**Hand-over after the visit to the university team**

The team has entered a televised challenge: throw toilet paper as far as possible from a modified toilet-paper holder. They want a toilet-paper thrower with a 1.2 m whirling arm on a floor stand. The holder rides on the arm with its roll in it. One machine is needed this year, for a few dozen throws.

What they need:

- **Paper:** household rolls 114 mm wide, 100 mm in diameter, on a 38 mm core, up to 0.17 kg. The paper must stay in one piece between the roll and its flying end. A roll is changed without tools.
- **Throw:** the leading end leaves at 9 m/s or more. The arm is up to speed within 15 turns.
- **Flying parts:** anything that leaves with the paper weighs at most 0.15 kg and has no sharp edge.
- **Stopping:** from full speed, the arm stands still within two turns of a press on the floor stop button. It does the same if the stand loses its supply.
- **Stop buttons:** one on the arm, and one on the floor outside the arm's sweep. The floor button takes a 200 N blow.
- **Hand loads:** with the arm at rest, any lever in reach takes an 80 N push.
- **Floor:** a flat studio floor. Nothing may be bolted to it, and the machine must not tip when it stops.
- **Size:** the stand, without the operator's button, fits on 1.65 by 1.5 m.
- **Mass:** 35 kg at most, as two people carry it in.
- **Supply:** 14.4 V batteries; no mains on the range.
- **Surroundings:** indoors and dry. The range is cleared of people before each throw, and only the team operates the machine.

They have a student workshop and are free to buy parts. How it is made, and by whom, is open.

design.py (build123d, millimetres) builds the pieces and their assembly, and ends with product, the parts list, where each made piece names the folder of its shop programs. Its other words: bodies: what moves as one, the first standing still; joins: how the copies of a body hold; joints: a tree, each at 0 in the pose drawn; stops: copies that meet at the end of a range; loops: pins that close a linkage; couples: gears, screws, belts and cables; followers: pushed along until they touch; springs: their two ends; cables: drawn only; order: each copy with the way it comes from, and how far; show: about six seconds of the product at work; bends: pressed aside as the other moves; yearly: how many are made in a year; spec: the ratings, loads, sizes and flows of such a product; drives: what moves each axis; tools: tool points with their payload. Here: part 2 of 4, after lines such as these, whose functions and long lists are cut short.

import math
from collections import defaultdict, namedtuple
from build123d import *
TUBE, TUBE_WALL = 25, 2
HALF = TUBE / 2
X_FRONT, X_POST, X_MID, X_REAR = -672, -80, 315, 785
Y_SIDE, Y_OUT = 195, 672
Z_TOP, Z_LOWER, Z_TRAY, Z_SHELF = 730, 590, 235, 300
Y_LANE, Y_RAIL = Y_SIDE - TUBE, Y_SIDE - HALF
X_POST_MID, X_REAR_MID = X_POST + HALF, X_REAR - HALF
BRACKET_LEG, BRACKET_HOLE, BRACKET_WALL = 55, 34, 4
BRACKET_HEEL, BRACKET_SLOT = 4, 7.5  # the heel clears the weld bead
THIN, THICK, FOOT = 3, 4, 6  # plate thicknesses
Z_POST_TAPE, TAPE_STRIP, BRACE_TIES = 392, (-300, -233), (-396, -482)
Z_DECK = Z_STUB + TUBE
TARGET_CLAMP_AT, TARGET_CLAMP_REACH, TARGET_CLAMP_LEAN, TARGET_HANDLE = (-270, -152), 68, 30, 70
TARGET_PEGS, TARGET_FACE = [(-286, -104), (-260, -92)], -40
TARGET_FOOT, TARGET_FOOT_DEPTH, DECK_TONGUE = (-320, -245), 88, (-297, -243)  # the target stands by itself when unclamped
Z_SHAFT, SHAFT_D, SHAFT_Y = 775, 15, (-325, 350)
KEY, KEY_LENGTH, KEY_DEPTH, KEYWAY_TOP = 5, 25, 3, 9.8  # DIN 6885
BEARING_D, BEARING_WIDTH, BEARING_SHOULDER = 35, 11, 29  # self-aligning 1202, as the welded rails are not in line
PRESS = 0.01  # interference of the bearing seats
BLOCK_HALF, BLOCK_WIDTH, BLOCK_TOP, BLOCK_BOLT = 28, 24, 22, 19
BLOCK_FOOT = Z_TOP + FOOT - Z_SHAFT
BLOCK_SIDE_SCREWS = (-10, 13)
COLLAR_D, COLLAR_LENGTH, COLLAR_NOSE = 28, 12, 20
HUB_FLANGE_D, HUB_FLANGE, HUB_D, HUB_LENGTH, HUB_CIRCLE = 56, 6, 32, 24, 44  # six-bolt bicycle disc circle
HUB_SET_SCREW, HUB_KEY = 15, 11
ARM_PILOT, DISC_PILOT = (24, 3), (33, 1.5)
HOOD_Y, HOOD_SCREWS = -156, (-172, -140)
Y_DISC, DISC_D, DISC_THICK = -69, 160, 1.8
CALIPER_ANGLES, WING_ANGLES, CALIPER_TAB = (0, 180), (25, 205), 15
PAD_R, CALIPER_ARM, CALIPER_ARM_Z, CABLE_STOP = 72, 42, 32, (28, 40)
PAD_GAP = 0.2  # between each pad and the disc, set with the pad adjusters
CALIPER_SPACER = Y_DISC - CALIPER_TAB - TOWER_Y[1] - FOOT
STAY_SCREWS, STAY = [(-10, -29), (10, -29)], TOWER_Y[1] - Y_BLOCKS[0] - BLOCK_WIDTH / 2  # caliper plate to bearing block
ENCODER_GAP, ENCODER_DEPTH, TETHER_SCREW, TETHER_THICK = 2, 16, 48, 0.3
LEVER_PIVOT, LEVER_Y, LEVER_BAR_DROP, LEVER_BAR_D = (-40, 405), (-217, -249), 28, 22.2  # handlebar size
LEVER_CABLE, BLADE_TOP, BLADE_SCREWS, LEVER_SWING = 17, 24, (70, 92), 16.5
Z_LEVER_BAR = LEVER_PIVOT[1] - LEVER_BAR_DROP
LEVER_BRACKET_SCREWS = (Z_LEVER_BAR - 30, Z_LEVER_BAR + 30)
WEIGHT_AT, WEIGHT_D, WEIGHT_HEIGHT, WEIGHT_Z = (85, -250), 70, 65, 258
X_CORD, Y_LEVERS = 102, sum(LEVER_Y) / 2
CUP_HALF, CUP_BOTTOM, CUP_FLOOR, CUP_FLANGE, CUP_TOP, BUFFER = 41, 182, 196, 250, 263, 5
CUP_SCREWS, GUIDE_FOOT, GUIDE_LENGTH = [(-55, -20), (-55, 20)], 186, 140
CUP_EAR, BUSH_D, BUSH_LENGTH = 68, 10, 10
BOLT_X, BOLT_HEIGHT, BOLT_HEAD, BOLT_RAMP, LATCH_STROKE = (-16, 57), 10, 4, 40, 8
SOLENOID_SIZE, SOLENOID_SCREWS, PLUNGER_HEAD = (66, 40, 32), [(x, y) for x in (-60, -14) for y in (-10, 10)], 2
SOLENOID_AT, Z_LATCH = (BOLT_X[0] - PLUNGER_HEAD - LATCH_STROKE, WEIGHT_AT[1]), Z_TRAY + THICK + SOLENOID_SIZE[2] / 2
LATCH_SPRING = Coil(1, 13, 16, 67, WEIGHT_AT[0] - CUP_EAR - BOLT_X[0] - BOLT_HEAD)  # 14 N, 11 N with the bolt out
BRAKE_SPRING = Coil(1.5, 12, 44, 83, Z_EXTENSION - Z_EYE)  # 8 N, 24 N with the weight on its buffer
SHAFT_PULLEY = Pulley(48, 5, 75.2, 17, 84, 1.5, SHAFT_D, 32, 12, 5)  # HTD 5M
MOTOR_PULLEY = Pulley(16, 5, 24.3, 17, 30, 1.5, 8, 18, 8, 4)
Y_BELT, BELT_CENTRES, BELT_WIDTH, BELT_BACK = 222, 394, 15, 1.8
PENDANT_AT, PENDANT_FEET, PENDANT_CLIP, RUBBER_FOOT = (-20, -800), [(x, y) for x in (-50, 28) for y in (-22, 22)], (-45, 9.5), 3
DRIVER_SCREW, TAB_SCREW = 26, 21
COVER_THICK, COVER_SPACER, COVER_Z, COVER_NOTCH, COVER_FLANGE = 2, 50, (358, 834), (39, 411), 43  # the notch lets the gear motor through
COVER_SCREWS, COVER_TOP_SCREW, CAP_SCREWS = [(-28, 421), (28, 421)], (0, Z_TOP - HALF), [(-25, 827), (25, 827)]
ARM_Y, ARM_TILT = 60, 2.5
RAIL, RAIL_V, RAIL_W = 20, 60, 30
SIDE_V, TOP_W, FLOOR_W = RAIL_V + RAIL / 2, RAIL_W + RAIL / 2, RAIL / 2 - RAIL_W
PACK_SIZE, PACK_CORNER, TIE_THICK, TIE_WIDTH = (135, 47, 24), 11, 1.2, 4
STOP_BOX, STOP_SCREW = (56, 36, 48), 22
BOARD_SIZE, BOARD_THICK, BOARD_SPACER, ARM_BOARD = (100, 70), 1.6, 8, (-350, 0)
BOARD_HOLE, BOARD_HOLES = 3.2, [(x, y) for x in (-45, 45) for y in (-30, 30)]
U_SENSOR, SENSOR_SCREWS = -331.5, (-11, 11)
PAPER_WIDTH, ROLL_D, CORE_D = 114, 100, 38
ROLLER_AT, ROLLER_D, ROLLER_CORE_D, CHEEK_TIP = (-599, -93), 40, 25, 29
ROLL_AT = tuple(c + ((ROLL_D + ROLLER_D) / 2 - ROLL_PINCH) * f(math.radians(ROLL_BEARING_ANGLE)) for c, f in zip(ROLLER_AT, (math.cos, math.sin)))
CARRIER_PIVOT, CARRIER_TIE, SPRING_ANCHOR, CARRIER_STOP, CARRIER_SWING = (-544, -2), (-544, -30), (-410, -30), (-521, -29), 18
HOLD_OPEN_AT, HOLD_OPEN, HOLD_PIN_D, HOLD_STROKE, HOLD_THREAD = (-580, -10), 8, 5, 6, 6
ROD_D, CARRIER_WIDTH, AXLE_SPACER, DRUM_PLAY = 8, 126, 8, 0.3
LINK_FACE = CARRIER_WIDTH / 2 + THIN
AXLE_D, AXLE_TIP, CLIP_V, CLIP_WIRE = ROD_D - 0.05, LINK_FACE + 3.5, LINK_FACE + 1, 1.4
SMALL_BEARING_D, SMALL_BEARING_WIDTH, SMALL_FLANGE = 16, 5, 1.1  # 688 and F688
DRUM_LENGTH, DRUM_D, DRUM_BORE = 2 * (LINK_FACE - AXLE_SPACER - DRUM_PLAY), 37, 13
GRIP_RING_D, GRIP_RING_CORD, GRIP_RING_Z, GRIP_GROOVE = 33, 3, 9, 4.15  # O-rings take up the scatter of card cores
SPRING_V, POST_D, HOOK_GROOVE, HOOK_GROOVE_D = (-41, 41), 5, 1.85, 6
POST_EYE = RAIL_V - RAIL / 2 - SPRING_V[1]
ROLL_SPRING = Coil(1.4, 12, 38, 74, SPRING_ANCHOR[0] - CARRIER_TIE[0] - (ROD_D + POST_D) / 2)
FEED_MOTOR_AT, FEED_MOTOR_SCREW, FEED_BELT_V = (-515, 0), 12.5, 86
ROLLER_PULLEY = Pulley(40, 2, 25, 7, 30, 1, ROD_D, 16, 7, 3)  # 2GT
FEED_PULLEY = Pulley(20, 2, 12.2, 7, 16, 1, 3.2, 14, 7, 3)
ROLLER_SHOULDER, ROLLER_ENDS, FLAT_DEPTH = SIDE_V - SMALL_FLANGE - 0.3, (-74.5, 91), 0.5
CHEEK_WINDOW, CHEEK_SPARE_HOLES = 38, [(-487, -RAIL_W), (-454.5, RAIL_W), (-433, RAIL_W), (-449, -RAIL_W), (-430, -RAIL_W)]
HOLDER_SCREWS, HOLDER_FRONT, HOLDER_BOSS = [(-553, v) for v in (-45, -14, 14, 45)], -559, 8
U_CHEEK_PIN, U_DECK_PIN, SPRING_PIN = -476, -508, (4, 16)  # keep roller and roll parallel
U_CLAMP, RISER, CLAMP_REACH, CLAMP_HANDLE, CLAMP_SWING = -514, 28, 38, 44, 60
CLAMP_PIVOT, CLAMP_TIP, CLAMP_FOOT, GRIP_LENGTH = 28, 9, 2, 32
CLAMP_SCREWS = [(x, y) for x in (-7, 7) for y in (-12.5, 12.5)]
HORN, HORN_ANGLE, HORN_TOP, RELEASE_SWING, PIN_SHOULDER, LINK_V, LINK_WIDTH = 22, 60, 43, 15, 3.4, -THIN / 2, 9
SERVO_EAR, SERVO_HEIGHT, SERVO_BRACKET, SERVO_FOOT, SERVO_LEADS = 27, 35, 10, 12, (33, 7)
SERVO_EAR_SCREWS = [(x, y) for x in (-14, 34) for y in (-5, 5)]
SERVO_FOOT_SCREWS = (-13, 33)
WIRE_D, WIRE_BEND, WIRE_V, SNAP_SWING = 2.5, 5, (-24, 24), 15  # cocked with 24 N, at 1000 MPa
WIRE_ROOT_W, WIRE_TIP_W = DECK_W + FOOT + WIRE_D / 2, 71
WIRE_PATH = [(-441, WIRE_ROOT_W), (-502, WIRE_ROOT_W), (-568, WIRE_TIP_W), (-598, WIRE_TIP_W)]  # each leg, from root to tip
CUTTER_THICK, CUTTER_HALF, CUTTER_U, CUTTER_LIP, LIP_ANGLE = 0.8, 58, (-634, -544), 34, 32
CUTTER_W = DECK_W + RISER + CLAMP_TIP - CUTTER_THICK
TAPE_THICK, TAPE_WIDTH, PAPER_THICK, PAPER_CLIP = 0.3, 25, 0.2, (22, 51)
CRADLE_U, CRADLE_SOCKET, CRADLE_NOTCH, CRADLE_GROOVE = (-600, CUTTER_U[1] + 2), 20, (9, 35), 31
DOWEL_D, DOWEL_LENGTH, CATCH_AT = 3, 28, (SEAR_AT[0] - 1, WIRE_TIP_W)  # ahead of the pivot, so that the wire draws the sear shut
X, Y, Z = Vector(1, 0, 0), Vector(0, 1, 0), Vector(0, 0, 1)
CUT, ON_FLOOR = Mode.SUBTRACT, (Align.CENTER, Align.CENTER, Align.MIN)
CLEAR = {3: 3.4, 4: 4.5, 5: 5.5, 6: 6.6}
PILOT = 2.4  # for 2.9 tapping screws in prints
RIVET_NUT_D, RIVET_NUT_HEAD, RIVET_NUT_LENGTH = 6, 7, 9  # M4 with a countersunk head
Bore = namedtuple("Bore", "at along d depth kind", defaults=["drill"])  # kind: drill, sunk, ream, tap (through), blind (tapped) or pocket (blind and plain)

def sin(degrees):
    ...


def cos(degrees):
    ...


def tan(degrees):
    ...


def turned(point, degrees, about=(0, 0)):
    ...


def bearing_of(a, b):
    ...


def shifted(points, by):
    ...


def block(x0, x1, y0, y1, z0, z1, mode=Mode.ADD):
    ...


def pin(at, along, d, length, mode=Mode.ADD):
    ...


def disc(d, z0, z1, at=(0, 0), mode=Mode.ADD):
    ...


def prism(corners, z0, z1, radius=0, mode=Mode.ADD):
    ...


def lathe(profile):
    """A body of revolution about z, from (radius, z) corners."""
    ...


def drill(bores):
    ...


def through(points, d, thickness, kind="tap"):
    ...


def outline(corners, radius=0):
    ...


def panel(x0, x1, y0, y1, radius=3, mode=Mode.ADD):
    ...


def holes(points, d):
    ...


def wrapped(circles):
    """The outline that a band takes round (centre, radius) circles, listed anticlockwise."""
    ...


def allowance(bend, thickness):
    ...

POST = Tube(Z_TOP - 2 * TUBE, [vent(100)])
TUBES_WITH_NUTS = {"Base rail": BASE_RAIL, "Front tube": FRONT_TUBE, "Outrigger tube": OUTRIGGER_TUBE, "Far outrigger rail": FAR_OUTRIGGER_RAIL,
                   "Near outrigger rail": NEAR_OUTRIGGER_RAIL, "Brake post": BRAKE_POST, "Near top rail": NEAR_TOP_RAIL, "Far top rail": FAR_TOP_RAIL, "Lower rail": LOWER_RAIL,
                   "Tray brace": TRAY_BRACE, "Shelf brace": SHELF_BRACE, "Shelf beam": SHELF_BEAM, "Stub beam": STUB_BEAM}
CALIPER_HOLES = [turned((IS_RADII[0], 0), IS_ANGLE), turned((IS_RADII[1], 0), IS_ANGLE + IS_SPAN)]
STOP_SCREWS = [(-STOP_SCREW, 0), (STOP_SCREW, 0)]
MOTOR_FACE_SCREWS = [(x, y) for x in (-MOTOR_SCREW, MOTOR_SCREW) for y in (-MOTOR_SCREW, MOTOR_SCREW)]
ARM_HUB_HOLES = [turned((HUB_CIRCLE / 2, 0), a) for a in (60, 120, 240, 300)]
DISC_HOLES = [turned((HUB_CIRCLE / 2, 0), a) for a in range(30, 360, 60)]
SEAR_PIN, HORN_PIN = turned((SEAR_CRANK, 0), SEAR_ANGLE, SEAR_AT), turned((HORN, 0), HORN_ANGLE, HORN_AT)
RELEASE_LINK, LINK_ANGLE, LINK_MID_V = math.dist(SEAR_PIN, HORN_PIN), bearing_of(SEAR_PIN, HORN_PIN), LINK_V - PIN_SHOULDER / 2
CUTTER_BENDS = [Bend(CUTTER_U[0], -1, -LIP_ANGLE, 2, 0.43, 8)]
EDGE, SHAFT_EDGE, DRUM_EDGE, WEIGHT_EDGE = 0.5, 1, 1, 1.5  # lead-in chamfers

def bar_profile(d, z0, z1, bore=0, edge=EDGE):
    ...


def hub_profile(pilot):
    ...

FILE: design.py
HUB_SET_BORE = Bore((HUB_D / 2, 0, HUB_SET_SCREW), -X, 5, HUB_D / 2 - KEYWAY_TOP, "tap")
ARM_HUB_BORES = [*through(ARM_HUB_HOLES, 5, HUB_FLANGE), HUB_SET_BORE]
DISC_HUB_BORES = [*through(DISC_HOLES, 5, HUB_FLANGE), HUB_SET_BORE]


def keyed_hub(pilot, bores):
    with BuildPart() as part:
        lathe(hub_profile(pilot))
        block(0, KEYWAY_TOP, -KEY / 2, KEY / 2, -pilot[1], HUB_LENGTH, CUT)
        drill(bores)
    return part.part


def make_arm_hub():
    return keyed_hub(ARM_PILOT, ARM_HUB_BORES)


def make_disc_hub():
    return keyed_hub(DISC_PILOT, DISC_HUB_BORES)


COLLAR_PROFILE = [(COLLAR_NOSE / 2, 0), (COLLAR_NOSE / 2, 1), *bar_profile(COLLAR_D, 1, COLLAR_LENGTH, SHAFT_D)[:6], (SHAFT_D / 2, EDGE), (SHAFT_D / 2 + EDGE, 0)]
COLLAR_SCREW = 6.5
COLLAR_BORES = [Bore((COLLAR_D / 2, 0, COLLAR_SCREW), -X, 5, 7.5, "tap")]


def make_shaft_collar():
    """Its nose bears on the bearing's inner ring only."""
    with BuildPart() as part:
        lathe(COLLAR_PROFILE)
        drill(COLLAR_BORES)
    return part.part


BLOCK_CORNER = 3
BEARING_BLOCK_BORES = [*(Bore((x, BLOCK_FOOT, BLOCK_WIDTH / 2), Y, 6, 16, "blind") for x in (-BLOCK_BOLT, BLOCK_BOLT)),
                       *(Bore((s * BLOCK_HALF, z, BLOCK_WIDTH / 2), -X * s, 4, 8.5, "blind") for s in (-1, 1) for z in BLOCK_SIDE_SCREWS),
                       *(Bore((x, z, 0), Z, 5, 10.5, "blind") for x, z in STAY_SCREWS)]


def make_bearing_block():
    with BuildPart() as part:
        with BuildSketch():
            panel(-BLOCK_HALF, BLOCK_HALF, BLOCK_FOOT, BLOCK_TOP, BLOCK_CORNER)
            Circle(BEARING_SHOULDER / 2, mode=CUT)
        extrude(amount=BLOCK_WIDTH)
        disc(BEARING_D - PRESS, BLOCK_WIDTH - BEARING_WIDTH, BLOCK_WIDTH, mode=CUT)
        chamfer(part.edges().filter_by(GeomType.CIRCLE).group_by(Axis.Z)[-1].sort_by(SortBy.RADIUS)[-1], EDGE)
        drill(BEARING_BLOCK_BORES)
    return part.part


ROD_THREAD = 10


def tapped_ends(length):
    drill([Bore((0, 0, 0), Z, 4, ROD_THREAD, "blind"), Bore((0, 0, length), -Z, 4, ROD_THREAD, "blind")])


def make_carrier_rod():
    """Pivot and tie of the carrier."""
    with BuildPart() as part:
        lathe(bar_profile(ROD_D, 0, CARRIER_WIDTH))
        for z in (CARRIER_WIDTH / 2 + v for v in SPRING_V):
            disc(ROD_D, z - HOOK_GROOVE / 2, z + HOOK_GROOVE / 2, mode=CUT)
            disc(HOOK_GROOVE_D, z - HOOK_GROOVE / 2, z + HOOK_GROOVE / 2)
        tapped_ends(CARRIER_WIDTH)
    return part.part


AXLE_LENGTH = AXLE_TIP + LINK_FACE
AXLE_BORES = [Bore((ROD_D / 2, 0, AXLE_TIP - CLIP_V), -X, CLIP_WIRE + 0.2, ROD_D)]


def make_roll_axle():
    """Slides through links and bearings from the near side and is kept by an R-clip, so that a roll is changed without tools."""
    with BuildPart() as part:
        lathe(bar_profile(AXLE_D, 0, AXLE_LENGTH))
        drill([*AXLE_BORES, Bore((0, 0, AXLE_LENGTH), -Z, 4, ROD_THREAD, "blind")])
    return part.part


def make_guide_rod():
    """The brake weight slides on it."""
    with BuildPart() as part:
        lathe(bar_profile(ROD_D, 0, GUIDE_LENGTH))
        tapped_ends(GUIDE_LENGTH)
    return part.part


DRUM_LAND, DRUM_WAIST = 16, 24
GRIP_GROOVES = (GRIP_RING_Z, DRUM_LENGTH - GRIP_RING_Z)
DRUM_SEAT, DRUM_SEAT_D = SMALL_BEARING_WIDTH, SMALL_BEARING_D - 5 * PRESS


def make_roll_drum():
    with BuildPart() as part:
        lathe(bar_profile(DRUM_D, 0, DRUM_LENGTH, edge=DRUM_EDGE))
        for z in GRIP_GROOVES:
            disc(DRUM_D, z - GRIP_GROOVE / 2, z + GRIP_GROOVE / 2, mode=CUT)
            disc(GRIP_RING_D, z - GRIP_GROOVE / 2, z + GRIP_GROOVE / 2)
        disc(DRUM_D, DRUM_LAND, DRUM_LENGTH - DRUM_LAND, mode=CUT)
        disc(DRUM_WAIST, DRUM_LAND, DRUM_LENGTH - DRUM_LAND)
        disc(DRUM_BORE, 0, DRUM_LENGTH, mode=CUT)
        disc(DRUM_SEAT_D, 0, DRUM_SEAT, mode=CUT)
        disc(DRUM_SEAT_D, DRUM_LENGTH - DRUM_SEAT, DRUM_LENGTH, mode=CUT)
    return part.part


def roller_end(tip):
    r, body = ROD_D / 2, PAPER_WIDTH / 2
    return [(r - EDGE, tip), (r, tip - EDGE), (r, ROLLER_SHOULDER), (5, ROLLER_SHOULDER), (5, body), (ROLLER_CORE_D / 2 - EDGE, body), (ROLLER_CORE_D / 2, body - EDGE)]


ROLLER_PROFILE = [*((r, -z) for r, z in roller_end(-ROLLER_ENDS[0])), *roller_end(ROLLER_ENDS[1])[::-1], (0, ROLLER_ENDS[1]), (0, ROLLER_ENDS[0])]
ROLLER_FLAT, SLEEVE_BORE = (75, 81), ROLLER_CORE_D + 0.1


def make_roller_core():
    with BuildPart() as part:
        lathe(ROLLER_PROFILE)
        block(ROD_D / 2 - FLAT_DEPTH, ROD_D, -ROD_D, ROD_D, *ROLLER_FLAT, CUT)
    return part.part


def make_roller_sleeve():
    with BuildPart() as part:
        with BuildSketch():
            Circle(ROLLER_D / 2)
            Circle(SLEEVE_BORE / 2, mode=CUT)
        extrude(amount=PAPER_WIDTH / 2, both=True)
    return part.part


WEIGHT_BORES = [Bore((X_CORD - WEIGHT_AT[0], Y_LEVERS - WEIGHT_AT[1], WEIGHT_HEIGHT), -Z, 4, 10, "blind")]


def make_brake_weight():
    with BuildPart() as part:
        lathe(bar_profile(WEIGHT_D, 0, WEIGHT_HEIGHT, edge=WEIGHT_EDGE))
        disc(BUSH_D, 0, WEIGHT_HEIGHT, mode=CUT)
        chamfer(part.edges().filter_by(GeomType.CIRCLE).group_by(SortBy.RADIUS)[0], EDGE)
        drill(WEIGHT_BORES)
    return part.part


def make_buffer():
    with BuildPart() as part:
        with BuildSketch():
            Circle(WEIGHT_D / 2 - 2)
            Circle(6, mode=CUT)
        extrude(amount=BUFFER)
    return part.part


# ================================================================ springs and board
WIRE_CORNERS = [*((u, WIRE_V[0], w) for u, w in WIRE_PATH[::-1]), *((u, WIRE_V[1], w) for u, w in WIRE_PATH)]
WIRE_PRELOAD = SNAP_SWING


def make_snap_wire():
    """A U of spring wire, drawn cocked; set free, its legs stand higher by the preload."""
    with BuildPart() as part:
        with BuildLine() as path:
            FilletPolyline(*WIRE_CORNERS, radius=WIRE_BEND)
        with BuildSketch(Plane(WIRE_CORNERS[0], z_dir=X)):
            Circle(WIRE_D / 2)
        sweep(path=path.wire())
    return part.part


def coil_spring(coil):
    with BuildPart() as part:
        disc(coil.d, 0, coil.fitted)
        disc(coil.d - 2 * coil.wire, 0, coil.fitted, mode=CUT)
    return part.part


def make_roll_spring():
    return coil_spring(ROLL_SPRING)


def make_latch_spring():
    return coil_spring(LATCH_SPRING)


def make_brake_spring():
    return coil_spring(BRAKE_SPRING)


def make_controller_board():
    with BuildPart() as part:
        with BuildSketch():
            Rectangle(*BOARD_SIZE)
            holes(BOARD_HOLES, BOARD_HOLE)
        extrude(amount=BOARD_THICK)
    return part.part


# ================================================================ printed pieces
def make_holder_body():
    """Back of the paper holder; the carrier's pivot rod turns in it, and the release link passes in a vee."""
    u, w = CARRIER_PIVOT
    with BuildPart() as part:
        with BuildSketch():
            Polygon((u - HOLDER_BOSS, w), (u + HOLDER_BOSS, w), (u + HOLDER_BOSS, TOP_W), (HOLDER_FRONT, TOP_W), (HOLDER_FRONT, TOP_W - 8), align=None)
            with Locations(CARRIER_PIVOT):
                Circle(HOLDER_BOSS)
                Circle(ROD_D / 2 + 0.2, mode=CUT)
        extrude(amount=CARRIER_WIDTH / 2 - 0.3, both=True)
        with BuildSketch(Plane((*SEAR_PIN, -LINK_MID_V), x_dir=Z, z_dir=(cos(LINK_ANGLE), sin(LINK_ANGLE), 0))):
            RegularPolygon(LINK_WIDTH, 4)
        extrude(amount=RELEASE_LINK, mode=CUT)
        for x, v in HOLDER_SCREWS:
            pin((x, TOP_W, v), -Y, PILOT, 12, CUT)
    return part.part


def make_servo_bracket():
    """A fork for a 40 x 20 standard servo, which goes in from the side with its leads."""
    with BuildPart() as part:
        with BuildSketch(Plane.XY.offset(SERVO_EAR - SERVO_BRACKET)):
            outline([(-21, -SERVO_HEIGHT), (41, -SERVO_HEIGHT), (41, 11), (30.5, 11), (30.5, -11), (-10.5, -11), (-10.5, 11), (-21, 11)], 1)
            holes(SERVO_EAR_SCREWS, PILOT)
        extrude(amount=SERVO_BRACKET)
        with BuildSketch(Plane.XY.offset(SERVO_FOOT - 5)):
            panel(-21, 41, -SERVO_HEIGHT, 14 - SERVO_HEIGHT, 1)
        extrude(amount=SERVO_EAR - SERVO_FOOT + 5)
        for x in SERVO_FOOT_SCREWS:
            pin((x, -SERVO_HEIGHT, SERVO_FOOT), Y, PILOT, 12, CUT)
    return part.part


def make_clamp_riser():
    with BuildPart() as part:
        with BuildSketch():
            panel(-13, 12.5, -19, 19, 2)
            holes(CLAMP_SCREWS, CLEAR[4])
        extrude(amount=RISER)
    return part.part


def make_snap_cradle():
    """The cutter plate slides out of its two short grooves; the wire's tips and the catch pin are bonded into its two sockets."""
    length, wall, (gap, deep) = CRADLE_U[1] - CRADLE_U[0], CUTTER_HALF + 0.3, CRADLE_NOTCH
    floor, top, side, lip = CUTTER_W - 3, CUTTER_W + 4, CUTTER_HALF + 4, CUTTER_HALF - 4
    with BuildPart() as part:
        block(-side, side, floor - 3, top, 0, length)
        block(-wall, wall, floor - 3, floor, 0, length, CUT)
        with BuildSketch(Plane.XZ.offset(-top)):
            mouth = length - CRADLE_GROOVE
            Polygon((wall, 0), (wall, mouth - wall + lip), (lip, mouth), (lip, length), (-lip, length), (-lip, mouth), (-wall, mouth - wall + lip), (-wall, 0), align=None)
        extrude(amount=top - CUTTER_W, mode=CUT)
        block(-wall, wall, CUTTER_W, CUTTER_W + CUTTER_THICK + 0.5, 0, CUTTER_U[1] - CRADLE_U[0], CUT)
        block(WIRE_V[0] - 4, WIRE_V[1] + 4, WIRE_TIP_W - 5, floor, 0, CRADLE_SOCKET)
        with BuildSketch(Plane.XZ.offset(-top)):
            Polygon((gap, 0), (gap, deep), (0, deep + gap), (-gap, deep), (-gap, 0), align=None)
        extrude(amount=top, mode=CUT)
        for v in WIRE_V:
            disc(WIRE_D + 0.2, 0, CRADLE_SOCKET, (v, WIRE_TIP_W), CUT)
        pin((DOWEL_LENGTH / 2, CATCH_AT[1], CATCH_AT[0] - CRADLE_U[0]), -X, DOWEL_D + 0.1, CUTTER_HALF, CUT)
    return part.part


def make_stop_box():
    length, width, height = STOP_BOX
    with BuildPart() as part:
        with BuildSketch():
            RectangleRounded(length, width, 4)
        extrude(amount=height)
        with BuildSketch():
            RectangleRounded(2 * STOP_SCREW - 8, width - 5, 2)
        extrude(amount=height - 3, mode=CUT)
        disc(16.4, 0, height, mode=CUT)  # for a 16 mm stop button
        block(-length / 2, 0, 6, 13, 0, 7, CUT)  # way for the leads
        for at in STOP_SCREWS:
            disc(PILOT, 0, 12, at, CUT)
    return part.part


def make_cover_cap():
    """Closes the belt cover above the shaft pulley."""
    with BuildPart() as part:
        with BuildSketch():
            panel(-42.5, 42.5, 822, 832, 2)
        extrude(amount=44)
        for x, z in CAP_SCREWS:
            pin((x, z, 0), Z, PILOT, 12, CUT)
    return part.part


HOOD_CABLE_Z = 62


def make_cable_hood():
    """Leads the rear brake cable over the tower."""
    with BuildPart() as part:
        with BuildSketch():
            RectangleRounded(2 * BLOCK_HALF - 2, 44, 3)
        extrude(amount=46)
        with BuildSketch(Plane.XY.offset(46)):
            RectangleRounded(2 * BLOCK_HALF - 2, 44, 3)
        with BuildSketch(Plane.XY.offset(74)):
            RectangleRounded(28, 24, 3)
        loft()
        with BuildSketch():
            Rectangle(46, 22)
        with BuildSketch(Plane.XY.offset(52)):
            Rectangle(4, 4)
        loft(mode=CUT)
        with BuildSketch(Plane.YZ):
            add(wrapped([((0, HOOD_CABLE_Z), 3.5), ((0, HOOD_CABLE_Z + 4.6), 0.4)]))
        extrude(amount=BLOCK_HALF, both=True, mode=CUT)
        for y in HOOD_SCREWS:
            disc(PILOT, 0, 11, (0, y - HOOD_Y), CUT)
    return part.part


def make_caliper_spacer():
    with BuildPart() as part:
        with BuildSketch():
            outline([(32, -2), (47, -2), (56, 18), (106, 22), (83, 74), (52, 62), (32, 14)], 3)
            holes(CALIPER_HOLES, CLEAR[6])
            holes([(77, 43)], 22)
        extrude(amount=CALIPER_SPACER)
    return part.part


def make_lever_bracket():
    """Two handlebar stubs on a block that is screwed to the post."""
    low, high = LEVER_BRACKET_SCREWS
    with BuildPart() as part:
        with BuildSketch():
            panel(LEVER_Y[1] - 17, -Y_SIDE, Z_LEVER_BAR - 18, Z_LEVER_BAR + 18)
            panel(-Y_SIDE - 6, -Y_SIDE, low - 7, high + 7, 1)
        extrude(amount=TUBE)
        for y in LEVER_Y:
            disc(LEVER_BAR_D, TUBE, TUBE + 34, (y, Z_LEVER_BAR))
        chamfer(part.edges().group_by(Axis.Z)[-1], 1)
        for z in LEVER_BRACKET_SCREWS:
            pin((-Y_SIDE, z, HALF), -X, CLEAR[4], 6, CUT)
    return part.part


def make_weight_cup():
    """Holds the guide rod and guides the latch bolt; its rim takes knocks on the raised weight."""
    with BuildPart() as part:
        with BuildSketch(Plane.XY.offset(CUP_BOTTOM)):
            RectangleRounded(2 * CUP_HALF, 2 * CUP_HALF, 5)
        extrude(amount=CUP_TOP - CUP_BOTTOM)
        block(-CUP_EAR, -CUP_HALF, -30, 30, Z_TRAY + THICK, CUP_FLANGE)
        block(-CUP_EAR, -CUP_HALF, -8, 8, CUP_FLANGE, CUP_TOP)
        disc(WEIGHT_D + 2, CUP_FLOOR, CUP_TOP, mode=CUT)
        block(-CUP_EAR, -20, -THIN / 2 - 0.25, THIN / 2 + 0.25, Z_LATCH - BOLT_HEIGHT / 2, Z_LATCH + BOLT_HEIGHT / 2 + 0.4, CUT)
        disc(ROD_D + 0.2, GUIDE_FOOT, CUP_FLOOR, mode=CUT)
        disc(CLEAR[4], CUP_BOTTOM, GUIDE_FOOT, mode=CUT)
        for at in CUP_SCREWS:
            disc(CLEAR[4], Z_TRAY, CUP_FLANGE, at, CUT)
    return part.part


def make_index_target():
    """White reflector that the arm's sensor sees once a turn."""
    deck = Z_DECK + THIN
    with BuildPart() as part:
        prism([(-358, 828), (-336, 792), (-300, 792), (-300, deck + CLAMP_TIP), (-331, 857)], 0, 32, 2)
        block(*TARGET_FOOT, deck, deck + CLAMP_TIP, 0, TARGET_FOOT_DEPTH)
        for x, y in TARGET_PEGS:
            pin((x, deck, TARGET_FACE - y), -Y, 5, THIN)
    return part.part


# ================================================================ bought: fasteners
WASHER = 0.8
CAP_HEADS = {3: (5.5, 2.5), 4: (7, 3), 5: (8.5, 4), 6: (10, 5)}
BUTTON_HEADS = {4: (7.6, 2.2, 2.5), 5: (9.5, 2.75, 3)}
NUTS = {4: (7, 5), 6: (10, 7)}


def hexagon(flats, z0, z1, mode=Mode.ADD):
    prism([turned((flats / 2 / cos(30), 0), a) for a in range(0, 360, 60)], z0, z1, mode=mode)


def shank(d, length):
    return [(0, -length), (0.38 * d, -length), (d / 2, 0.12 * d - length), (d / 2, 0)]


def make_cap_screw(d, length):
    head, key = CAP_HEADS[d]
    with BuildPart() as part:
        lathe([*shank(d, length), (head / 2, 0), (head / 2, 0.9 * d), (0.45 * head, d), (0, d)])
        hexagon(key, 0.45 * d, d, CUT)
    return part.part


def make_button_screw(d, length):
    head, height, key = BUTTON_HEADS[d]
    with BuildPart() as part:
        lathe([*shank(d, length), (head / 2, 0), (head / 2, 0.15 * height), (0.45 * head, 0.4 * height), (0.22 * head, height), (0, height)])
        hexagon(key, 0.4 * height, height, CUT)
    return part.part


def make_tapping_screw(length):
    with BuildPart() as part:
        lathe([(0, -length), (0.3, -length), (1.45, 2.3 - length), (1.45, 0), (2.75, 0), (2.75, 1.4), (1.8, 2.4), (0, 2.4)])
        block(-1.4, 1.4, -0.3, 0.3, 1.1, 2.4, CUT)
        block(-0.3, 0.3, -1.4, 1.4, 1.1, 2.4, CUT)
    return part.part


def make_set_screw(d, length):
    with BuildPart() as part:
        lathe([*shank(d, length), (0, 0)])
        hexagon(d / 2, -0.39 * length, 0, CUT)
    return part.part


def make_lock_nut(d):
    flats, height = NUTS[d]
    with BuildPart() as part:
        hexagon(flats, 0, 0.75 * height)
        disc(0.9 * flats, 0, height)
        disc(d, 0, height, mode=CUT)
    return part.part


def make_slot_nut():
    """Its origin lies in the face of the profile; its sprung ball keeps it where it is put."""
    with BuildPart() as part:
        with BuildSketch(Plane.YZ):
            Polygon((-3, -5.3), (3, -5.3), (4.8, -3.5), (4.8, -2), (2.9, -2), (2.9, -1), (-2.9, -1), (-2.9, -2), (-4.8, -2), (-4.8, -3.5), align=None)
        extrude(amount=5, both=True)
        with Locations((3.6, 0, -4.8)):
            Sphere(1.2)
        disc(4, -6, 0, mode=CUT)
    return part.part


def make_rivet_nut():
    """Its origin lies in the face of the tube; the bulge behind the wall is left out"""
    r, head = RIVET_NUT_D / 2, RIVET_NUT_HEAD / 2
    with BuildPart() as part:
        lathe([(2.4, 0), (head, 0), (r, r - head), (r, -RIVET_NUT_LENGTH), (2, -RIVET_NUT_LENGTH), (2, -3.5), (2.4, -3.5)])
    return part.part


def make_shoulder_screw():
    with BuildPart() as part:
        lathe([(0, -PIN_SHOULDER - 4), (1.5, -PIN_SHOULDER - 4), (1.5, -PIN_SHOULDER), (2, -PIN_SHOULDER), (2, 0), (3.5, 0), (3.5, 2.5), (0, 2.5)])
        hexagon(2, 1, 2.5, CUT)
    return part.part


def make_board_spacer():
    with BuildPart() as part:
        hexagon(5.5, 0, BOARD_SPACER)
        disc(3, -5, 0)
        disc(3, BOARD_SPACER - 6, BOARD_SPACER, mode=CUT)
    return part.part


def make_cover_spacer():
    with BuildPart() as part:
        hexagon(7, 0, COVER_SPACER)
        disc(4, -8, 0)
        disc(4, COVER_SPACER - 10, COVER_SPACER, mode=CUT)
    return part.part


def ring(outside, bore, height):
    with BuildPart() as part:
        disc(outside, 0, height)
        disc(bore, 0, height, mode=CUT)
    return part.part


def make_stop_washer():
    return ring(12, 4.3, 1)


def make_washer():
    return ring(9, 4.3, WASHER)


def make_grip_ring():
    with BuildPart() as part:
        Torus((GRIP_RING_D + GRIP_RING_CORD) / 2, GRIP_RING_CORD / 2)
    return part.part


def make_spring_post():
    neck = POST_EYE + ROLL_SPRING.d / 2 + 0.5
    with BuildPart() as part:
        disc(4, -5, 0)
        hexagon(8, 0, 2.5)
        disc(POST_D, 0, neck)
        disc(9, neck, neck + 2)
    return part.part


def make_blanking_plug():
    """Its barb catches behind the cheek."""
    r = CHEEK_WINDOW / 2
    with BuildPart() as part:
        lathe([(0, 1), (r + 1, 1), (r + 1, 0), (r - 0.1, 0), (r - 0.1, -THIN), (r + 0.5, -THIN), (r - 0.5, -THIN - 3), (r - 1.3, -THIN - 3), (r - 1.3, 0), (0, 0)])
    return part.part


def make_cable_clip():
    """The leads run along x; the snap of its bow is left out"""
    with BuildPart() as part:
        block(-6, 6, -9.5, 9.5, 0, 7)
        block(-6, 6, -8, 8, 1, 5.5, CUT)
    return part.part


def make_axle_spacer():
    return ring(10, ROD_D + 0.1, AXLE_SPACER)


def make_stay_sleeve():
    return ring(10, 5.3, STAY)


def make_weight_bush():
    return ring(BUSH_D + 0.04, ROD_D + 0.1, BUSH_LENGTH)


def make_dowel():
    with BuildPart() as part:
        lathe(bar_profile(DOWEL_D, 0, DOWEL_LENGTH, edge=0.3))
    return part.part


def make_spring_pin():
    """Drawn as it sits in its hole, without the slit"""
    d, length = SPRING_PIN
    with BuildPart() as part:
        lathe(bar_profile(d + 0.04, -length, 0, edge=0.4))
        disc(0.6 * d, -length, 0, mode=CUT)
    return part.part


def make_rubber_foot():
    with BuildPart() as part:
        disc(10, -RUBBER_FOOT, 0)
    return part.part


def make_axle_clip():
    """The straight leg lies in the axle's cross hole; the waved one springs round the axle."""
    crest = (AXLE_D + CLIP_WIRE) / 2 / cos(35)
    trough = crest - 5.5 * tan(35)
    with BuildPart() as part:
        with BuildLine() as path:
            FilletPolyline((9, 0), (-19, 0), (-19, 7), (-11, 7), (-5.5, trough), (0, crest), (5.5, trough), (9, 4.5), radius=2.5)
        with BuildSketch(Plane((9, 0, 0), z_dir=X)):
            Circle(CLIP_WIRE / 2)
        sweep(path=path.wire())
    return part.part


def make_hold_open_body():
    with BuildPart() as part:
        disc(8, -HOLD_THREAD, 0)
        hexagon(10, 0, 5)
        disc(HOLD_PIN_D + 0.1, -HOLD_THREAD, 5, mode=CUT)
    return part.part


def make_hold_open_pin():
    """Drawn pulled back into its rest position; a quarter turn of the knob lets its spring push it in."""
    knob = 5 + HOLD_STROKE
    with BuildPart() as part:
        lathe([(0, -HOLD_THREAD), (HOLD_PIN_D / 2 - EDGE, -HOLD_THREAD), (HOLD_PIN_D / 2, EDGE - HOLD_THREAD), (HOLD_PIN_D / 2, knob), (5, knob), (5, knob + 4), (8, knob + 7), (8, knob + 10), (0, knob + 11)])
    return part.part


def make_eye_bolt():
    with BuildPart() as part:
        disc(4, -8, 0)
        disc(9, 0, 3)
        with Locations(Plane((0, 0, 9), z_dir=Y)):
            Torus(6, 1.6)
    return part.part


def make_key():
    with BuildPart() as part:
        with BuildSketch(Plane.YZ.offset(SHAFT_D / 2 - KEY_DEPTH)):
            SlotOverall(KEY_LENGTH, KEY, rotation=90)
        extrude(amount=KEY)
    return part.part


def make_corner_bracket():
    """A hollow triangle; the key reaches each screw through a hole in the slanted wall."""
    wall, reach = BRACKET_WALL, BRACKET_LEG - 6
    with BuildPart() as part:
        prism([(0, BRACKET_HEEL), (BRACKET_HEEL, 0), (BRACKET_LEG, 0), (BRACKET_LEG, wall), (wall, BRACKET_LEG), (0, BRACKET_LEG)], -HALF, HALF)
        prism([(wall, wall), (reach, wall), (wall, reach)], -HALF, HALF, 2, CUT)
        for at, along in (((BRACKET_HOLE, 0, 0), Y), ((0, BRACKET_HOLE, 0), X)):
            with BuildSketch(Plane(at, x_dir=at, z_dir=along)):
                SlotOverall(BRACKET_SLOT, CLEAR[4])
            extrude(amount=wall, mode=CUT)
            pin(Vector(at) + along * wall, along, 9, BRACKET_LEG, CUT)
    return part.part


def band(corners, rounded, thickness, width):
    """A tie or strap drawn tight round an outline whose last corners are rounded."""
    with BuildSketch() as inside:
        Polygon(*corners, align=None)
        if rounded:
            fillet(inside.vertices().group_by(Axis.Y)[-1], rounded)
    with BuildPart() as part:
        with BuildSketch():
            offset(inside.sketch, thickness)
            add(inside.sketch, mode=CUT)
        extrude(amount=width / 2, both=True)
    return part.part


def make_rail_tie():
    inner, top = PACK_SIZE[1] - SIDE_V, FLOOR_W + THICK + PACK_SIZE[2]
    return band([(-SIDE_V, -TOP_W), (RAIL - SIDE_V, -TOP_W), (inner, FLOOR_W - 2), (inner, top), (-SIDE_V, top)], PACK_CORNER, TIE_THICK, TIE_WIDTH)


def make_lead_tie():
    return band([(-RAIL / 2 - 6, -RAIL / 2), (RAIL / 2, -RAIL / 2), (RAIL / 2, RAIL / 2), (-RAIL / 2 - 6, RAIL / 2)], 0, TIE_THICK, TIE_WIDTH)


def make_pack_tie():
    half = PACK_SIZE[2] / 2
    return band([(-half, -THICK), (half, -THICK), (half, PACK_SIZE[1]), (-half, PACK_SIZE[1])], PACK_CORNER, TIE_THICK, TIE_WIDTH)


def tube_band(thickness, width):
    return band([(-HALF, -HALF), (HALF, -HALF), (HALF, HALF), (-HALF, HALF)], 0, thickness, width)


def make_wide_strap():
    return tube_band(1.5, 90)


def make_narrow_strap():
    return tube_band(1.5, 25)


def make_tube_tie():
    return tube_band(TIE_THICK, TIE_WIDTH)


def make_brace_tie():
    return band([(-HALF - 2.6, -HALF), (HALF, -HALF), (HALF, HALF), (-HALF - 2.6, HALF)], 0, TIE_THICK, TIE_WIDTH)


def make_tape_wrap():
    return tube_band(0.5, TAPE_WIDTH)


def make_tape_strip():
    with BuildPart() as part:
        block(-HALF, HALF, *TAPE_STRIP, 0, TAPE_THICK)
    return part.part


def make_cable_strap():
    return band([(-HALF, -HALF), (HALF, -HALF), (HALF, HALF + 7), (-HALF, HALF + 7)], 3, 1.5, 36)


# ================================================================ bought: bearings, belts and motors
def make_main_inner_ring():
    return ring(21.4, SHAFT_D, BEARING_WIDTH)


def make_main_outer_ring():
    return ring(BEARING_D, 21.9, BEARING_WIDTH)


def make_small_inner_ring():
    return ring(10.6, ROD_D, SMALL_BEARING_WIDTH)


def make_small_outer_ring():
    return ring(SMALL_BEARING_D, 10.8, SMALL_BEARING_WIDTH)


def make_flanged_outer_ring():
    with BuildPart() as part:
        disc(SMALL_BEARING_D, 0, SMALL_BEARING_WIDTH)
        disc(18, 0, SMALL_FLANGE)
        disc(10.8, 0, SMALL_BEARING_WIDTH, mode=CUT)
    return part.part


def screw_height(p):
    return p.width / 2 + p.rim + p.hub / 2


def make_pulley(p):
    """The belt runs at z = 0; the hub with its set screw lies above."""
    with BuildPart() as part:
        with BuildSketch():
            Circle(p.d / 2)
            with PolarLocations(p.d / 2 - 0.1 * p.pitch, p.teeth):
                Circle(0.28 * p.pitch, mode=CUT)
        extrude(amount=p.width / 2, both=True)
        disc(p.flange, -p.width / 2 - p.rim, -p.width / 2)
        disc(p.flange, p.width / 2, p.width / 2 + p.rim)
        disc(p.hub_d, p.width / 2 + p.rim, p.width / 2 + p.rim + p.hub)
        disc(p.bore, -30, 30, mode=CUT)
        if p.bore == SHAFT_D:
            block(0, KEYWAY_TOP, -KEY / 2, KEY / 2, -30, 30, CUT)
        if p is MOTOR_PULLEY:
            block(p.bore / 2 - FLAT_DEPTH, p.bore / 2 + 1, -3, 3, -p.width / 2 - p.rim, p.width / 2 + p.rim + p.hub)
        pin((0, 0, screw_height(p)), X, p.screw, p.hub_d / 2, CUT)
    return part.part


def belt(first, second, centres, back, width):
    with BuildPart() as part:
        with BuildSketch():
            add(wrapped([((0, 0), first.d / 2 + back), ((centres, 0), second.d / 2 + back)]))
            add(wrapped([((0, 0), first.d / 2), ((centres, 0), second.d / 2)]), mode=CUT)
        extrude(amount=width / 2, both=True)
    return part.part


def make_main_belt():
    return belt(SHAFT_PULLEY, MOTOR_PULLEY, BELT_CENTRES, BELT_BACK, BELT_WIDTH)


def make_feed_belt():
    return belt(ROLLER_PULLEY, FEED_PULLEY, math.dist(ROLLER_AT, FEED_MOTOR_AT), 0.7, 6)


GEARMOTOR_LENGTH, FEED_MOTOR_LENGTH, TERMINAL = 113, 50, 12

def make_gearmotor_body():
    with BuildPart() as part:
        lathe([(0, 2), (7, 2), (7, 0), (21, 0), (21, -45), (22.5, -45), (22.5, 2 - GEARMOTOR_LENGTH), (20.5, -GEARMOTOR_LENGTH), (8, -GEARMOTOR_LENGTH), (8, -4 - GEARMOTOR_LENGTH), (0, -4 - GEARMOTOR_LENGTH)])
        disc(MOTOR_PULLEY.bore + 0.1, -16, 2, mode=CUT)
        for at in MOTOR_FACE_SCREWS:
            disc(4, -9, 0, at, CUT)
        for x in (-TERMINAL, TERMINAL):
            block(x - 0.4, x + 0.4, -2.4, 2.4, -GEARMOTOR_LENGTH - 7, -GEARMOTOR_LENGTH)
    return part.part


def motor_shaft(d, z0, z1):
    with BuildPart() as part:
        disc(d, z0, z1)
        block(d / 2 - FLAT_DEPTH, d, -d, d, 5, z1, CUT)
    return part.part


def make_gearmotor_shaft():
    return motor_shaft(MOTOR_PULLEY.bore, -16, 34)


def make_feed_motor_body():
    with BuildPart() as part:
        lathe([(0, 3.5), (6.5, 3.5), (6.5, 0), (17, 0), (18, -1), (18, -FEED_MOTOR_LENGTH), (6.5, -FEED_MOTOR_LENGTH), (6.5, -FEED_MOTOR_LENGTH - 4), (0, -FEED_MOTOR_LENGTH - 4)])
        disc(FEED_PULLEY.bore + 0.1, -45, 4, mode=CUT)
        for s in (-1, 1):
            disc(3, -6, 0, (0, s * FEED_MOTOR_SCREW), CUT)
            block(-2, 2, s * TERMINAL - 0.3, s * TERMINAL + 0.3, -FEED_MOTOR_LENGTH - 6, -FEED_MOTOR_LENGTH)
    return part.part


def make_feed_motor_rotor():
    return motor_shaft(FEED_PULLEY.bore, -45, 21)


def make_servo_case():
    with BuildPart() as part:
        block(-10, 30, -10, 10, 0, 37)
        block(-17.5, 37.5, -9, 9, SERVO_EAR, SERVO_EAR + 2.5)
        disc(13, 37, 38.5)
        block(30, SERVO_LEADS[0], -3, 3, SERVO_LEADS[1] - 4, SERVO_LEADS[1] + 4)
        disc(6.1, 31, 39, mode=CUT)
        for at in SERVO_EAR_SCREWS:
            disc(3.6, SERVO_EAR, SERVO_EAR + 3, at, CUT)
    return part.part


def make_servo_horn():
    with BuildPart() as part:
        extrude(Pos(0, 0, HORN_TOP - 4) * wrapped([((0, 0), 7), ((HORN, 0), 4)]), 4, dir=Z)
        disc(6, 31, HORN_TOP - 4)
        disc(3, HORN_TOP - 4, HORN_TOP, (HORN, 0), CUT)
    return part.part


def make_encoder_body():
    """It rides on its hub in bearings of its own."""
    with BuildPart() as part:
        disc(44, 0, ENCODER_DEPTH)
        disc(22.2, 2, ENCODER_DEPTH, mode=CUT)
        disc(18, 0, 2, mode=CUT)
    return part.part


def make_encoder_tether():
    """A cranked leaf that keeps the encoder from turning and lets it follow the shaft."""
    upper = [(12, 0), (TETHER_SCREW - 12, 0), (TETHER_SCREW - 7, TETHER_THICK - ENCODER_GAP), (TETHER_SCREW + 6, TETHER_THICK - ENCODER_GAP)]
    with BuildPart() as part:
        with BuildSketch(Plane.YZ):
            Polygon(*shifted(upper, (0, -TETHER_THICK)), *upper[::-1], align=None)
        extrude(amount=4.5, both=True)
        disc(CLEAR[3], -ENCODER_GAP, 0, (0, TETHER_SCREW), CUT)
    return part.part


def make_encoder_hub():
    with BuildPart() as part:
        disc(22, 2.2, ENCODER_DEPTH + 8)
        disc(SHAFT_D, 0, ENCODER_DEPTH + 8, mode=CUT)
        pin((0, 0, ENCODER_DEPTH + 4), X, 3, 11, CUT)
    return part.part


# ================================================================ bought: brake
def make_brake_disc():
    with BuildPart() as part:
        with BuildSketch():
            Circle(DISC_D / 2)
            holes([(0, 0)], DISC_PILOT[0] + 0.2)
            holes(DISC_HOLES, 5.3)
            holes([turned((46, 0), a) for a in range(0, 360, 60)], 33)
            holes([turned((PAD_R + 2.5 * (-1) ** k, 0), 15 * k) for k in range(24)], 5)
        extrude(amount=DISC_THICK)
    return part.part


CABLE_R = PAD_R + CALIPER_ARM


def make_caliper_body():
    near, far = CABLE_STOP
    with BuildPart() as part:
        disc(32, -15, 28, (PAD_R, 0))
        prism([(PAD_R, -16), (98, -20), (98, 20), (PAD_R, 16)], -12, CALIPER_TAB)
        block(40, DISC_D / 2 + 2, -30, 30, -PAD_GAP, DISC_THICK + PAD_GAP, CUT)
        extrude(Pos(0, 0, CALIPER_TAB - 8) * wrapped([(CALIPER_HOLES[0], 7.5), ((PAD_R, 0), 15), (CALIPER_HOLES[1], 7.5)]), 8, dir=Z)
        prism([(88, 8), (98, 8), (CABLE_R + 6, near), (CABLE_R + 6, far), (CABLE_R - 6, far), (88, 20)], CALIPER_TAB - 8, CALIPER_TAB)
        block(CABLE_R - 6, CABLE_R + 6, near, far, CALIPER_TAB, CALIPER_ARM_Z + 6)
        pin((CABLE_R, near, CALIPER_ARM_Z), Y, 5.2, far - near, CUT)
        disc(8.1, 18, 28, (PAD_R, 0), CUT)
        for at in CALIPER_HOLES:
            disc(6, CALIPER_TAB - 8, CALIPER_TAB, at, CUT)
    return part.part


def make_caliper_arm():
    with BuildPart() as part:
        extrude(Pos(0, 0, CALIPER_ARM_Z - 3.8) * wrapped([((PAD_R, 0), 11), ((CABLE_R, 0), 5)]), 6, dir=Z)
        disc(8, 18, CALIPER_ARM_Z, (PAD_R, 0))
    return part.part


PLUNGER_D, PLUNGER_SEAT, PUSH_ROD_D = 14, 20, 6


def make_solenoid_body():
    """Its origin lies in the front face, on the axis."""
    length, width, height = SOLENOID_SIZE
    with BuildPart() as part:
        block(-length, 0, -width / 2, width / 2, -height / 2, height / 2)
        for y in (-width / 2, width / 2 - 3):
            block(3 - length, -3, y, y + 3, 3 - height / 2, height / 2 - 3, CUT)
        pin((-PLUNGER_SEAT, 0, 0), -X, PLUNGER_D + 0.1, length, CUT)
        pin((0, 0, 0), -X, PUSH_ROD_D + 0.1, PLUNGER_SEAT, CUT)
        for at in SOLENOID_SCREWS:
            disc(4, -height / 2, 6 - height / 2, at, CUT)
    return part.part


def make_solenoid_plunger():
    """Drawn pulled in, with its push rod out."""
    with BuildPart() as part:
        pin((-PLUNGER_SEAT, 0, 0), -X, PLUNGER_D, SOLENOID_SIZE[0] - PLUNGER_SEAT + 4)
        pin((-PLUNGER_SEAT, 0, 0), X, PUSH_ROD_D, PLUNGER_SEAT + LATCH_STROKE)
        pin((LATCH_STROKE, 0, 0), X, 10, PLUNGER_HEAD)
    return part.part


LEVER_CLAMP_SCREW = (3, -LEVER_BAR_DROP - 19)


def make_lever_body():
    with BuildPart() as part:
        prism([(-5, -16), (11, -16), (11, 4), (4, 12), (-8, LEVER_CABLE + 12), (-62, LEVER_CABLE + 6), (-62, LEVER_CABLE - 6), (-14, -5)], -8, 8)
        block(-13, 12, -11, 35, -4.2, 4.2, CUT)
        pin((-5, -LEVER_BAR_DROP, 0), X, 31, 16)
        block(-3, 9, LEVER_CLAMP_SCREW[1] - 5, -LEVER_BAR_DROP - 12, -6, 7)
        pin((-6, -LEVER_BAR_DROP, 0), X, LEVER_BAR_D, 18, CUT)
        block(-6, 12, LEVER_CLAMP_SCREW[1] - 6, -LEVER_BAR_DROP, -1, 1, CUT)
        disc(4, -6, -1, LEVER_CLAMP_SCREW, CUT)
        disc(CLEAR[4], 1, 7, LEVER_CLAMP_SCREW, CUT)
        pin((-62, LEVER_CABLE, 0), -X, 10, 18)
        pin((-80, LEVER_CABLE, 0), X, 5.2, 68, CUT)
        disc(6.1, -8, 8, mode=CUT)
    return part.part


def make_lever_blade():
    """Bought plain; its two M3 holes are drilled and tapped at the bench"""
    with BuildPart() as part:
        prism([(-7, -5), (6, -7), (22, 10), (40, 15), (100, 15), (105, 19), (100, BLADE_TOP), (-6, BLADE_TOP)], -4, 4, 2)
        disc(6, -8, 8)
        for x in BLADE_SCREWS:
            pin((x, BLADE_TOP, 0), -Y, 3, 7, CUT)
    return part.part


# ================================================================ bought: toggle clamps
def make_clamp_base():
    with BuildPart() as part:
        with BuildSketch():
            panel(-12, 12, -18, 18, 2)
            holes(CLAMP_SCREWS, CLEAR[4])
        extrude(amount=CLAMP_FOOT)
        with BuildSketch(Plane.XZ):
            outline([(-12, 0), (12, 0), (7, CLAMP_PIVOT + 6), (-7, CLAMP_PIVOT + 6)])
            holes([(0, CLAMP_PIVOT)], 5.1)
        extrude(amount=6, both=True)
        block(-12, 12, -4.1, 4.1, CLAMP_FOOT, 40, CUT)
    return part.part


def clamp_lever(reach, lean, handle):
    """Bar, spindle and handle as one moving part; the over-centre link inside is left out"""
    with BuildPart() as part:
        block(-reach - 9, 6, -4, 4, CLAMP_PIVOT - 5, CLAMP_PIVOT + 5)
        pin((0, -6, CLAMP_PIVOT), Y, 5, 12)
        disc(5, CLAMP_TIP + 4, CLAMP_PIVOT + 17, (-reach, 0))
        for z in (CLAMP_PIVOT - 9, CLAMP_PIVOT + 5):
            disc(9, z, z + 4, (-reach, 0))
        with Locations(Location((0, 0, CLAMP_PIVOT), (0, lean, 0))):
            Box(9, 4, handle - 6, align=ON_FLOOR)
    return part.part


def make_release_lever():
    """The safety: shut, it keeps plate and cradle down whatever the sear does. It is opened by hand before a run."""
    return clamp_lever(CLAMP_REACH, 0, CLAMP_HANDLE)


def make_target_lever():
    return clamp_lever(TARGET_CLAMP_REACH, TARGET_CLAMP_LEAN, TARGET_HANDLE)


def make_clamp_grip():
    with BuildPart() as part:
        with BuildSketch(Plane.XZ):
            outline([(-6, 0), (6, 0), (8, GRIP_LENGTH), (-8, GRIP_LENGTH)])
            fillet(vertices().group_by(Axis.Y)[-1], 7)
        extrude(amount=4.5, both=True)
        block(-4.5, 4.5, -1.98, 1.98, 0, GRIP_LENGTH - 6, CUT)
    return part.part


TIP_SQUEEZE = 0.6


def make_clamp_tip():
    with BuildPart() as part:
        lathe([(0, -TIP_SQUEEZE), (4.5, -TIP_SQUEEZE), (6, 10), (2.5, 10), (2.5, 4), (0, 4)])
    return part.part


# ================================================================ bought: electrics and paper
def make_battery_pack():
    """The keyed plugs in its leads, which also cut off the supply, are left out"""
    with BuildPart() as part:
        with BuildSketch(Plane.YZ):
            RectangleRounded(*PACK_SIZE[1:], PACK_CORNER)
        extrude(amount=PACK_SIZE[0] / 2, both=True)
    return part.part


def make_stop_button():
    with BuildPart() as part:
        lathe([(0, -30), (7, -30), (7, -12), (8, -12), (8, 0), (10, 0), (10, 6), (6, 6), (6, 11), (14, 11), (14, 16), (10, 20), (0, 22)])
    return part.part


def make_button_nut():
    with BuildPart() as part:
        hexagon(19, 0, 4)
        disc(16, 0, 4, mode=CUT)
    return part.part


def make_index_sensor():
    with BuildPart() as part:
        block(-10, 10, -15.5, 15.5, -11, 0)
        disc(8, 0, THIN)
        for y in SENSOR_SCREWS:
            disc(3, -8, 0, (0, y), CUT)
    return part.part


def make_motor_driver():
    with BuildPart() as part:
        with BuildSketch():
            RectangleRounded(44, 62, 2)
            holes([(0, -DRIVER_SCREW), (0, DRIVER_SCREW)], CLEAR[3])
        extrude(amount=THICK)
        block(-20, 6, -18, 18, THICK, 26)
        for y in range(-12, 13, 6):
            block(-20, 6, y - 2, y + 2, 9, 26, CUT)
        block(10, 21, -20, 20, THICK, 16)
    return part.part


def tabbed_box(width, height):
    with BuildPart() as part:
        block(-14, 14, -width / 2, width / 2, 0, height)
        block(14, TAB_SCREW + 6, -7, 7, 0, THICK)
        disc(CLEAR[3], 0, THICK, (TAB_SCREW, 0), CUT)
    return part.part


def make_relay():
    return tabbed_box(28, 26)


def make_fuse_holder():
    return tabbed_box(14, 32)


def make_start_socket():
    with BuildPart() as part:
        block(-7, 7, -5, 5, 0, 26)
        block(-5.5, 5.5, -3.5, 3.5, 0, 10, CUT)
    return part.part


def make_paper_roll():
    return ring(ROLL_D, CORE_D, PAPER_WIDTH)


# The origin of LIP lies under the cutter plate's front edge, and its x runs back along the lip.
LIP = (Location((CUTTER_U[0], 0, CUTTER_W - CUTTER_BENDS[0].radius), (0, -LIP_ANGLE, 0))
       * Location((allowance(CUTTER_BENDS[0], CUTTER_THICK) - CUTTER_LIP, 0, CUTTER_BENDS[0].radius)))


def make_lip_tape():
    with BuildPart() as part:
        block(-TAPE_THICK, TAPE_WIDTH, -CUTTER_HALF, CUTTER_HALF, -TAPE_THICK, CUTTER_THICK + TAPE_THICK)
        block(0, TAPE_WIDTH, -CUTTER_HALF, CUTTER_HALF, 0, CUTTER_THICK, CUT)
    return part.part


def make_paper_end():
    """From under the lip to the outer side of the roll, which pays it out after the flying plate."""
    start, turn = ((LIP * Pos(x, 0, -TAPE_THICK - PAPER_THICK / 2)).position for x in (1, TAPE_WIDTH + 2))
    corner, radius = (turn.X, turn.Z), (ROLL_D + PAPER_THICK) / 2
    u, w = turned((radius, 0), bearing_of(ROLL_AT, corner) + math.degrees(math.acos(radius / math.dist(ROLL_AT, corner))), ROLL_AT)
    with BuildPart() as part:
        with BuildLine() as path:
            FilletPolyline(start, turn, (u, 0, w), radius=1)
        with BuildSketch(Plane(start, x_dir=Y, z_dir=turn - start)):
            Rectangle(PAPER_WIDTH, PAPER_THICK)
        sweep(path=path.wire())
    return part.part


def make_paper_clip():
    """Pinches the paper's end to the taped lip."""
    (depth, width), jaw, wall = PAPER_CLIP, (CUTTER_THICK + PAPER_THICK) / 2 + TAPE_THICK, 0.4
    half = [(-1 - wall, 5), (depth - 2, jaw + wall), (depth, jaw + wall), (depth, jaw), (depth - 2, jaw), (-1, 4.5)]
    with BuildPart() as part:
        with BuildSketch(Plane.XZ):
            Polygon(*shifted([*half, *((x, -z) for x, z in half[::-1])], (0, (CUTTER_THICK - PAPER_THICK) / 2)), align=None)
        extrude(amount=width / 2, both=True)
    return part.part


# ================================================================ where each copy goes, in the order of assembly
# Screws on the arm, shaft and brake that have no lock nut are set with medium thread locker.
PLACES, BODIES, JOINS = defaultdict(list), defaultdict(list, frame=[]), []
ARM = Location((0, ARM_Y, Z_SHAFT), (0, ARM_TILT, 0))
SIDES = (-1, 1)


def spot(at, z=Z, x=None):
    return Location(Plane(at, x_dir=x, z_dir=z))


def level(z, x=0, y=0):
    return Location((x, y, z))


def upright(y, x=0, z=0):
    """Local x and y are x and z; the piece grows toward -y."""
    return spot((x, y, z), -Y, X)


def point(at, frame=Location()):
    return [round(c, 3) for c in (frame * Location(Vector(at))).position]


def heading(way, frame=Location()):
    return [round(c, 5) for c in ((frame * Location(Vector(way))).position - frame.position).normalized()]


def join(how, copy, *others):
    JOINS.extend([copy, other, how] for other in others)


class Plan:
    """The steps that build one group, in the coordinates of its frame."""

    def __init__(self, name, body="frame", frame=Location()):
        self.name, self.body, self.frame, self.steps = name, body, frame, []

    def part(self, name, body=None):
        return Plan(name, body or self.body, self.frame)

    def place(self, piece, location, body=None):
        PLACES[piece].append(self.frame * location)
        BODIES[body or self.body].append(f"{piece}-{len(PLACES[piece])}")
        return BODIES[body or self.body][-1]

    def step(self, copies, way=Z, travel=40):
        self.steps.append({"put": copies, "from": heading(way, self.frame), "travel": travel} if self.steps else {"put": copies})

    def brought_by(self, *moves):
        """The last step reaches its straight way by these moves, listed outward."""
        last = self.steps[-1]
        last["path"] = [list(Vector(last.pop("from")) * last.pop("travel")), *(list(move) for move in moves)]

    def put(self, piece, location, way=Z, travel=40, body=None):
        copy = self.place(piece, location, body)
        self.step([copy], way, travel)
        return copy

    def fit(self, group, way=Z, travel=40):
        self.steps.append({"group": group.name, "steps": group.steps})
        self.steps.append({"put": ["@" + group.name], "from": heading(way, self.frame), "travel": travel})

    def wrap(self, piece, location, how, *tied):
        copy = self.place(piece, location)
        self.steps.append({"put": [copy], "in_place": how})
        join("tie", copy, *tied)
        return copy

    def screw(self, piece, points, way, body=None, on=Location(), sunk=0):
        way = Vector(heading(way, on))
        length = float(piece.rpartition("x")[2]) if "x" in piece else 8
        self.step([self.place(piece, spot(point(p, on), way), body) for p in points], way, sunk + length + 1)

    def screw_plate(self, piece, place, points, thickness, body=None):
        """Screws into a plate's upper face; with a thickness of 0, into its underside."""
        self.screw(piece, [(x, y, thickness) for x, y in points], Z if thickness else -Z, body, place)

    def bearing(self, size, location, inner_body, outer_body, way):
        rings = [self.place(f"{size} bearing inner ring", location, inner_body), self.place(f"{size} bearing outer ring", location, outer_body)]
        self.step(rings, way, 15)
        return rings

    def pulley(self, piece, pulley, location, seat, way, body=None):
        copy = self.put(piece, location, way, 35, body)
        length = pulley.screw + 1
        self.screw(f"Set screw M{pulley.screw}x{length}", [(seat + length, 0, screw_height(pulley))], X, body, location)
        return copy


# ---------------------------------------------------------------- the welded stand
stand, rivet_nuts = Plan("stand"), []


def weld(piece, at, x, z, way, *onto):
    """TIG fillet welds."""
    place = spot(at, z, x)
    copy = stand.put(piece, place, way, 60)
    join("weld", copy, *onto)
    for bore in TUBES_WITH_NUTS.get(piece, POST).bores:
        if bore.kind == "sunk":
            nut = stand.place("Rivet nut", place * spot(bore.at, -bore.along))
            rivet_nuts.append((nut, heading(-bore.along, place)))
            join("crimp", nut, copy)
    return copy


def lean(top, toward, angle):
    """Foot, length direction and upper side of a tube that rises toward the top edge of a post."""
    foot = top - toward * ((Z_TOP - TUBE) / tan(angle) - HALF / sin(angle)) + Z * TUBE
    return foot, toward * cos(angle) + Z * sin(angle), Z * cos(angle) - toward * sin(angle)


front_tube = weld("Front tube", (X_FRONT + HALF, -Y_LANE, HALF), Y, Z, Z)
base_rail = {s: weld("Base rail", (X_FRONT, s * Y_RAIL, HALF), X, -Z * s, Y * s, front_tube) for s in SIDES}
for x in (X_MID, X_REAR_MID):
    weld("Cross tube", (x, -Y_LANE, HALF), Y, Z, Z, *base_rail.values())
outrigger_rail, pivot_post, rear_post, top_rail, diagonal, front_strut = {}, {}, {}, {}, {}, {}
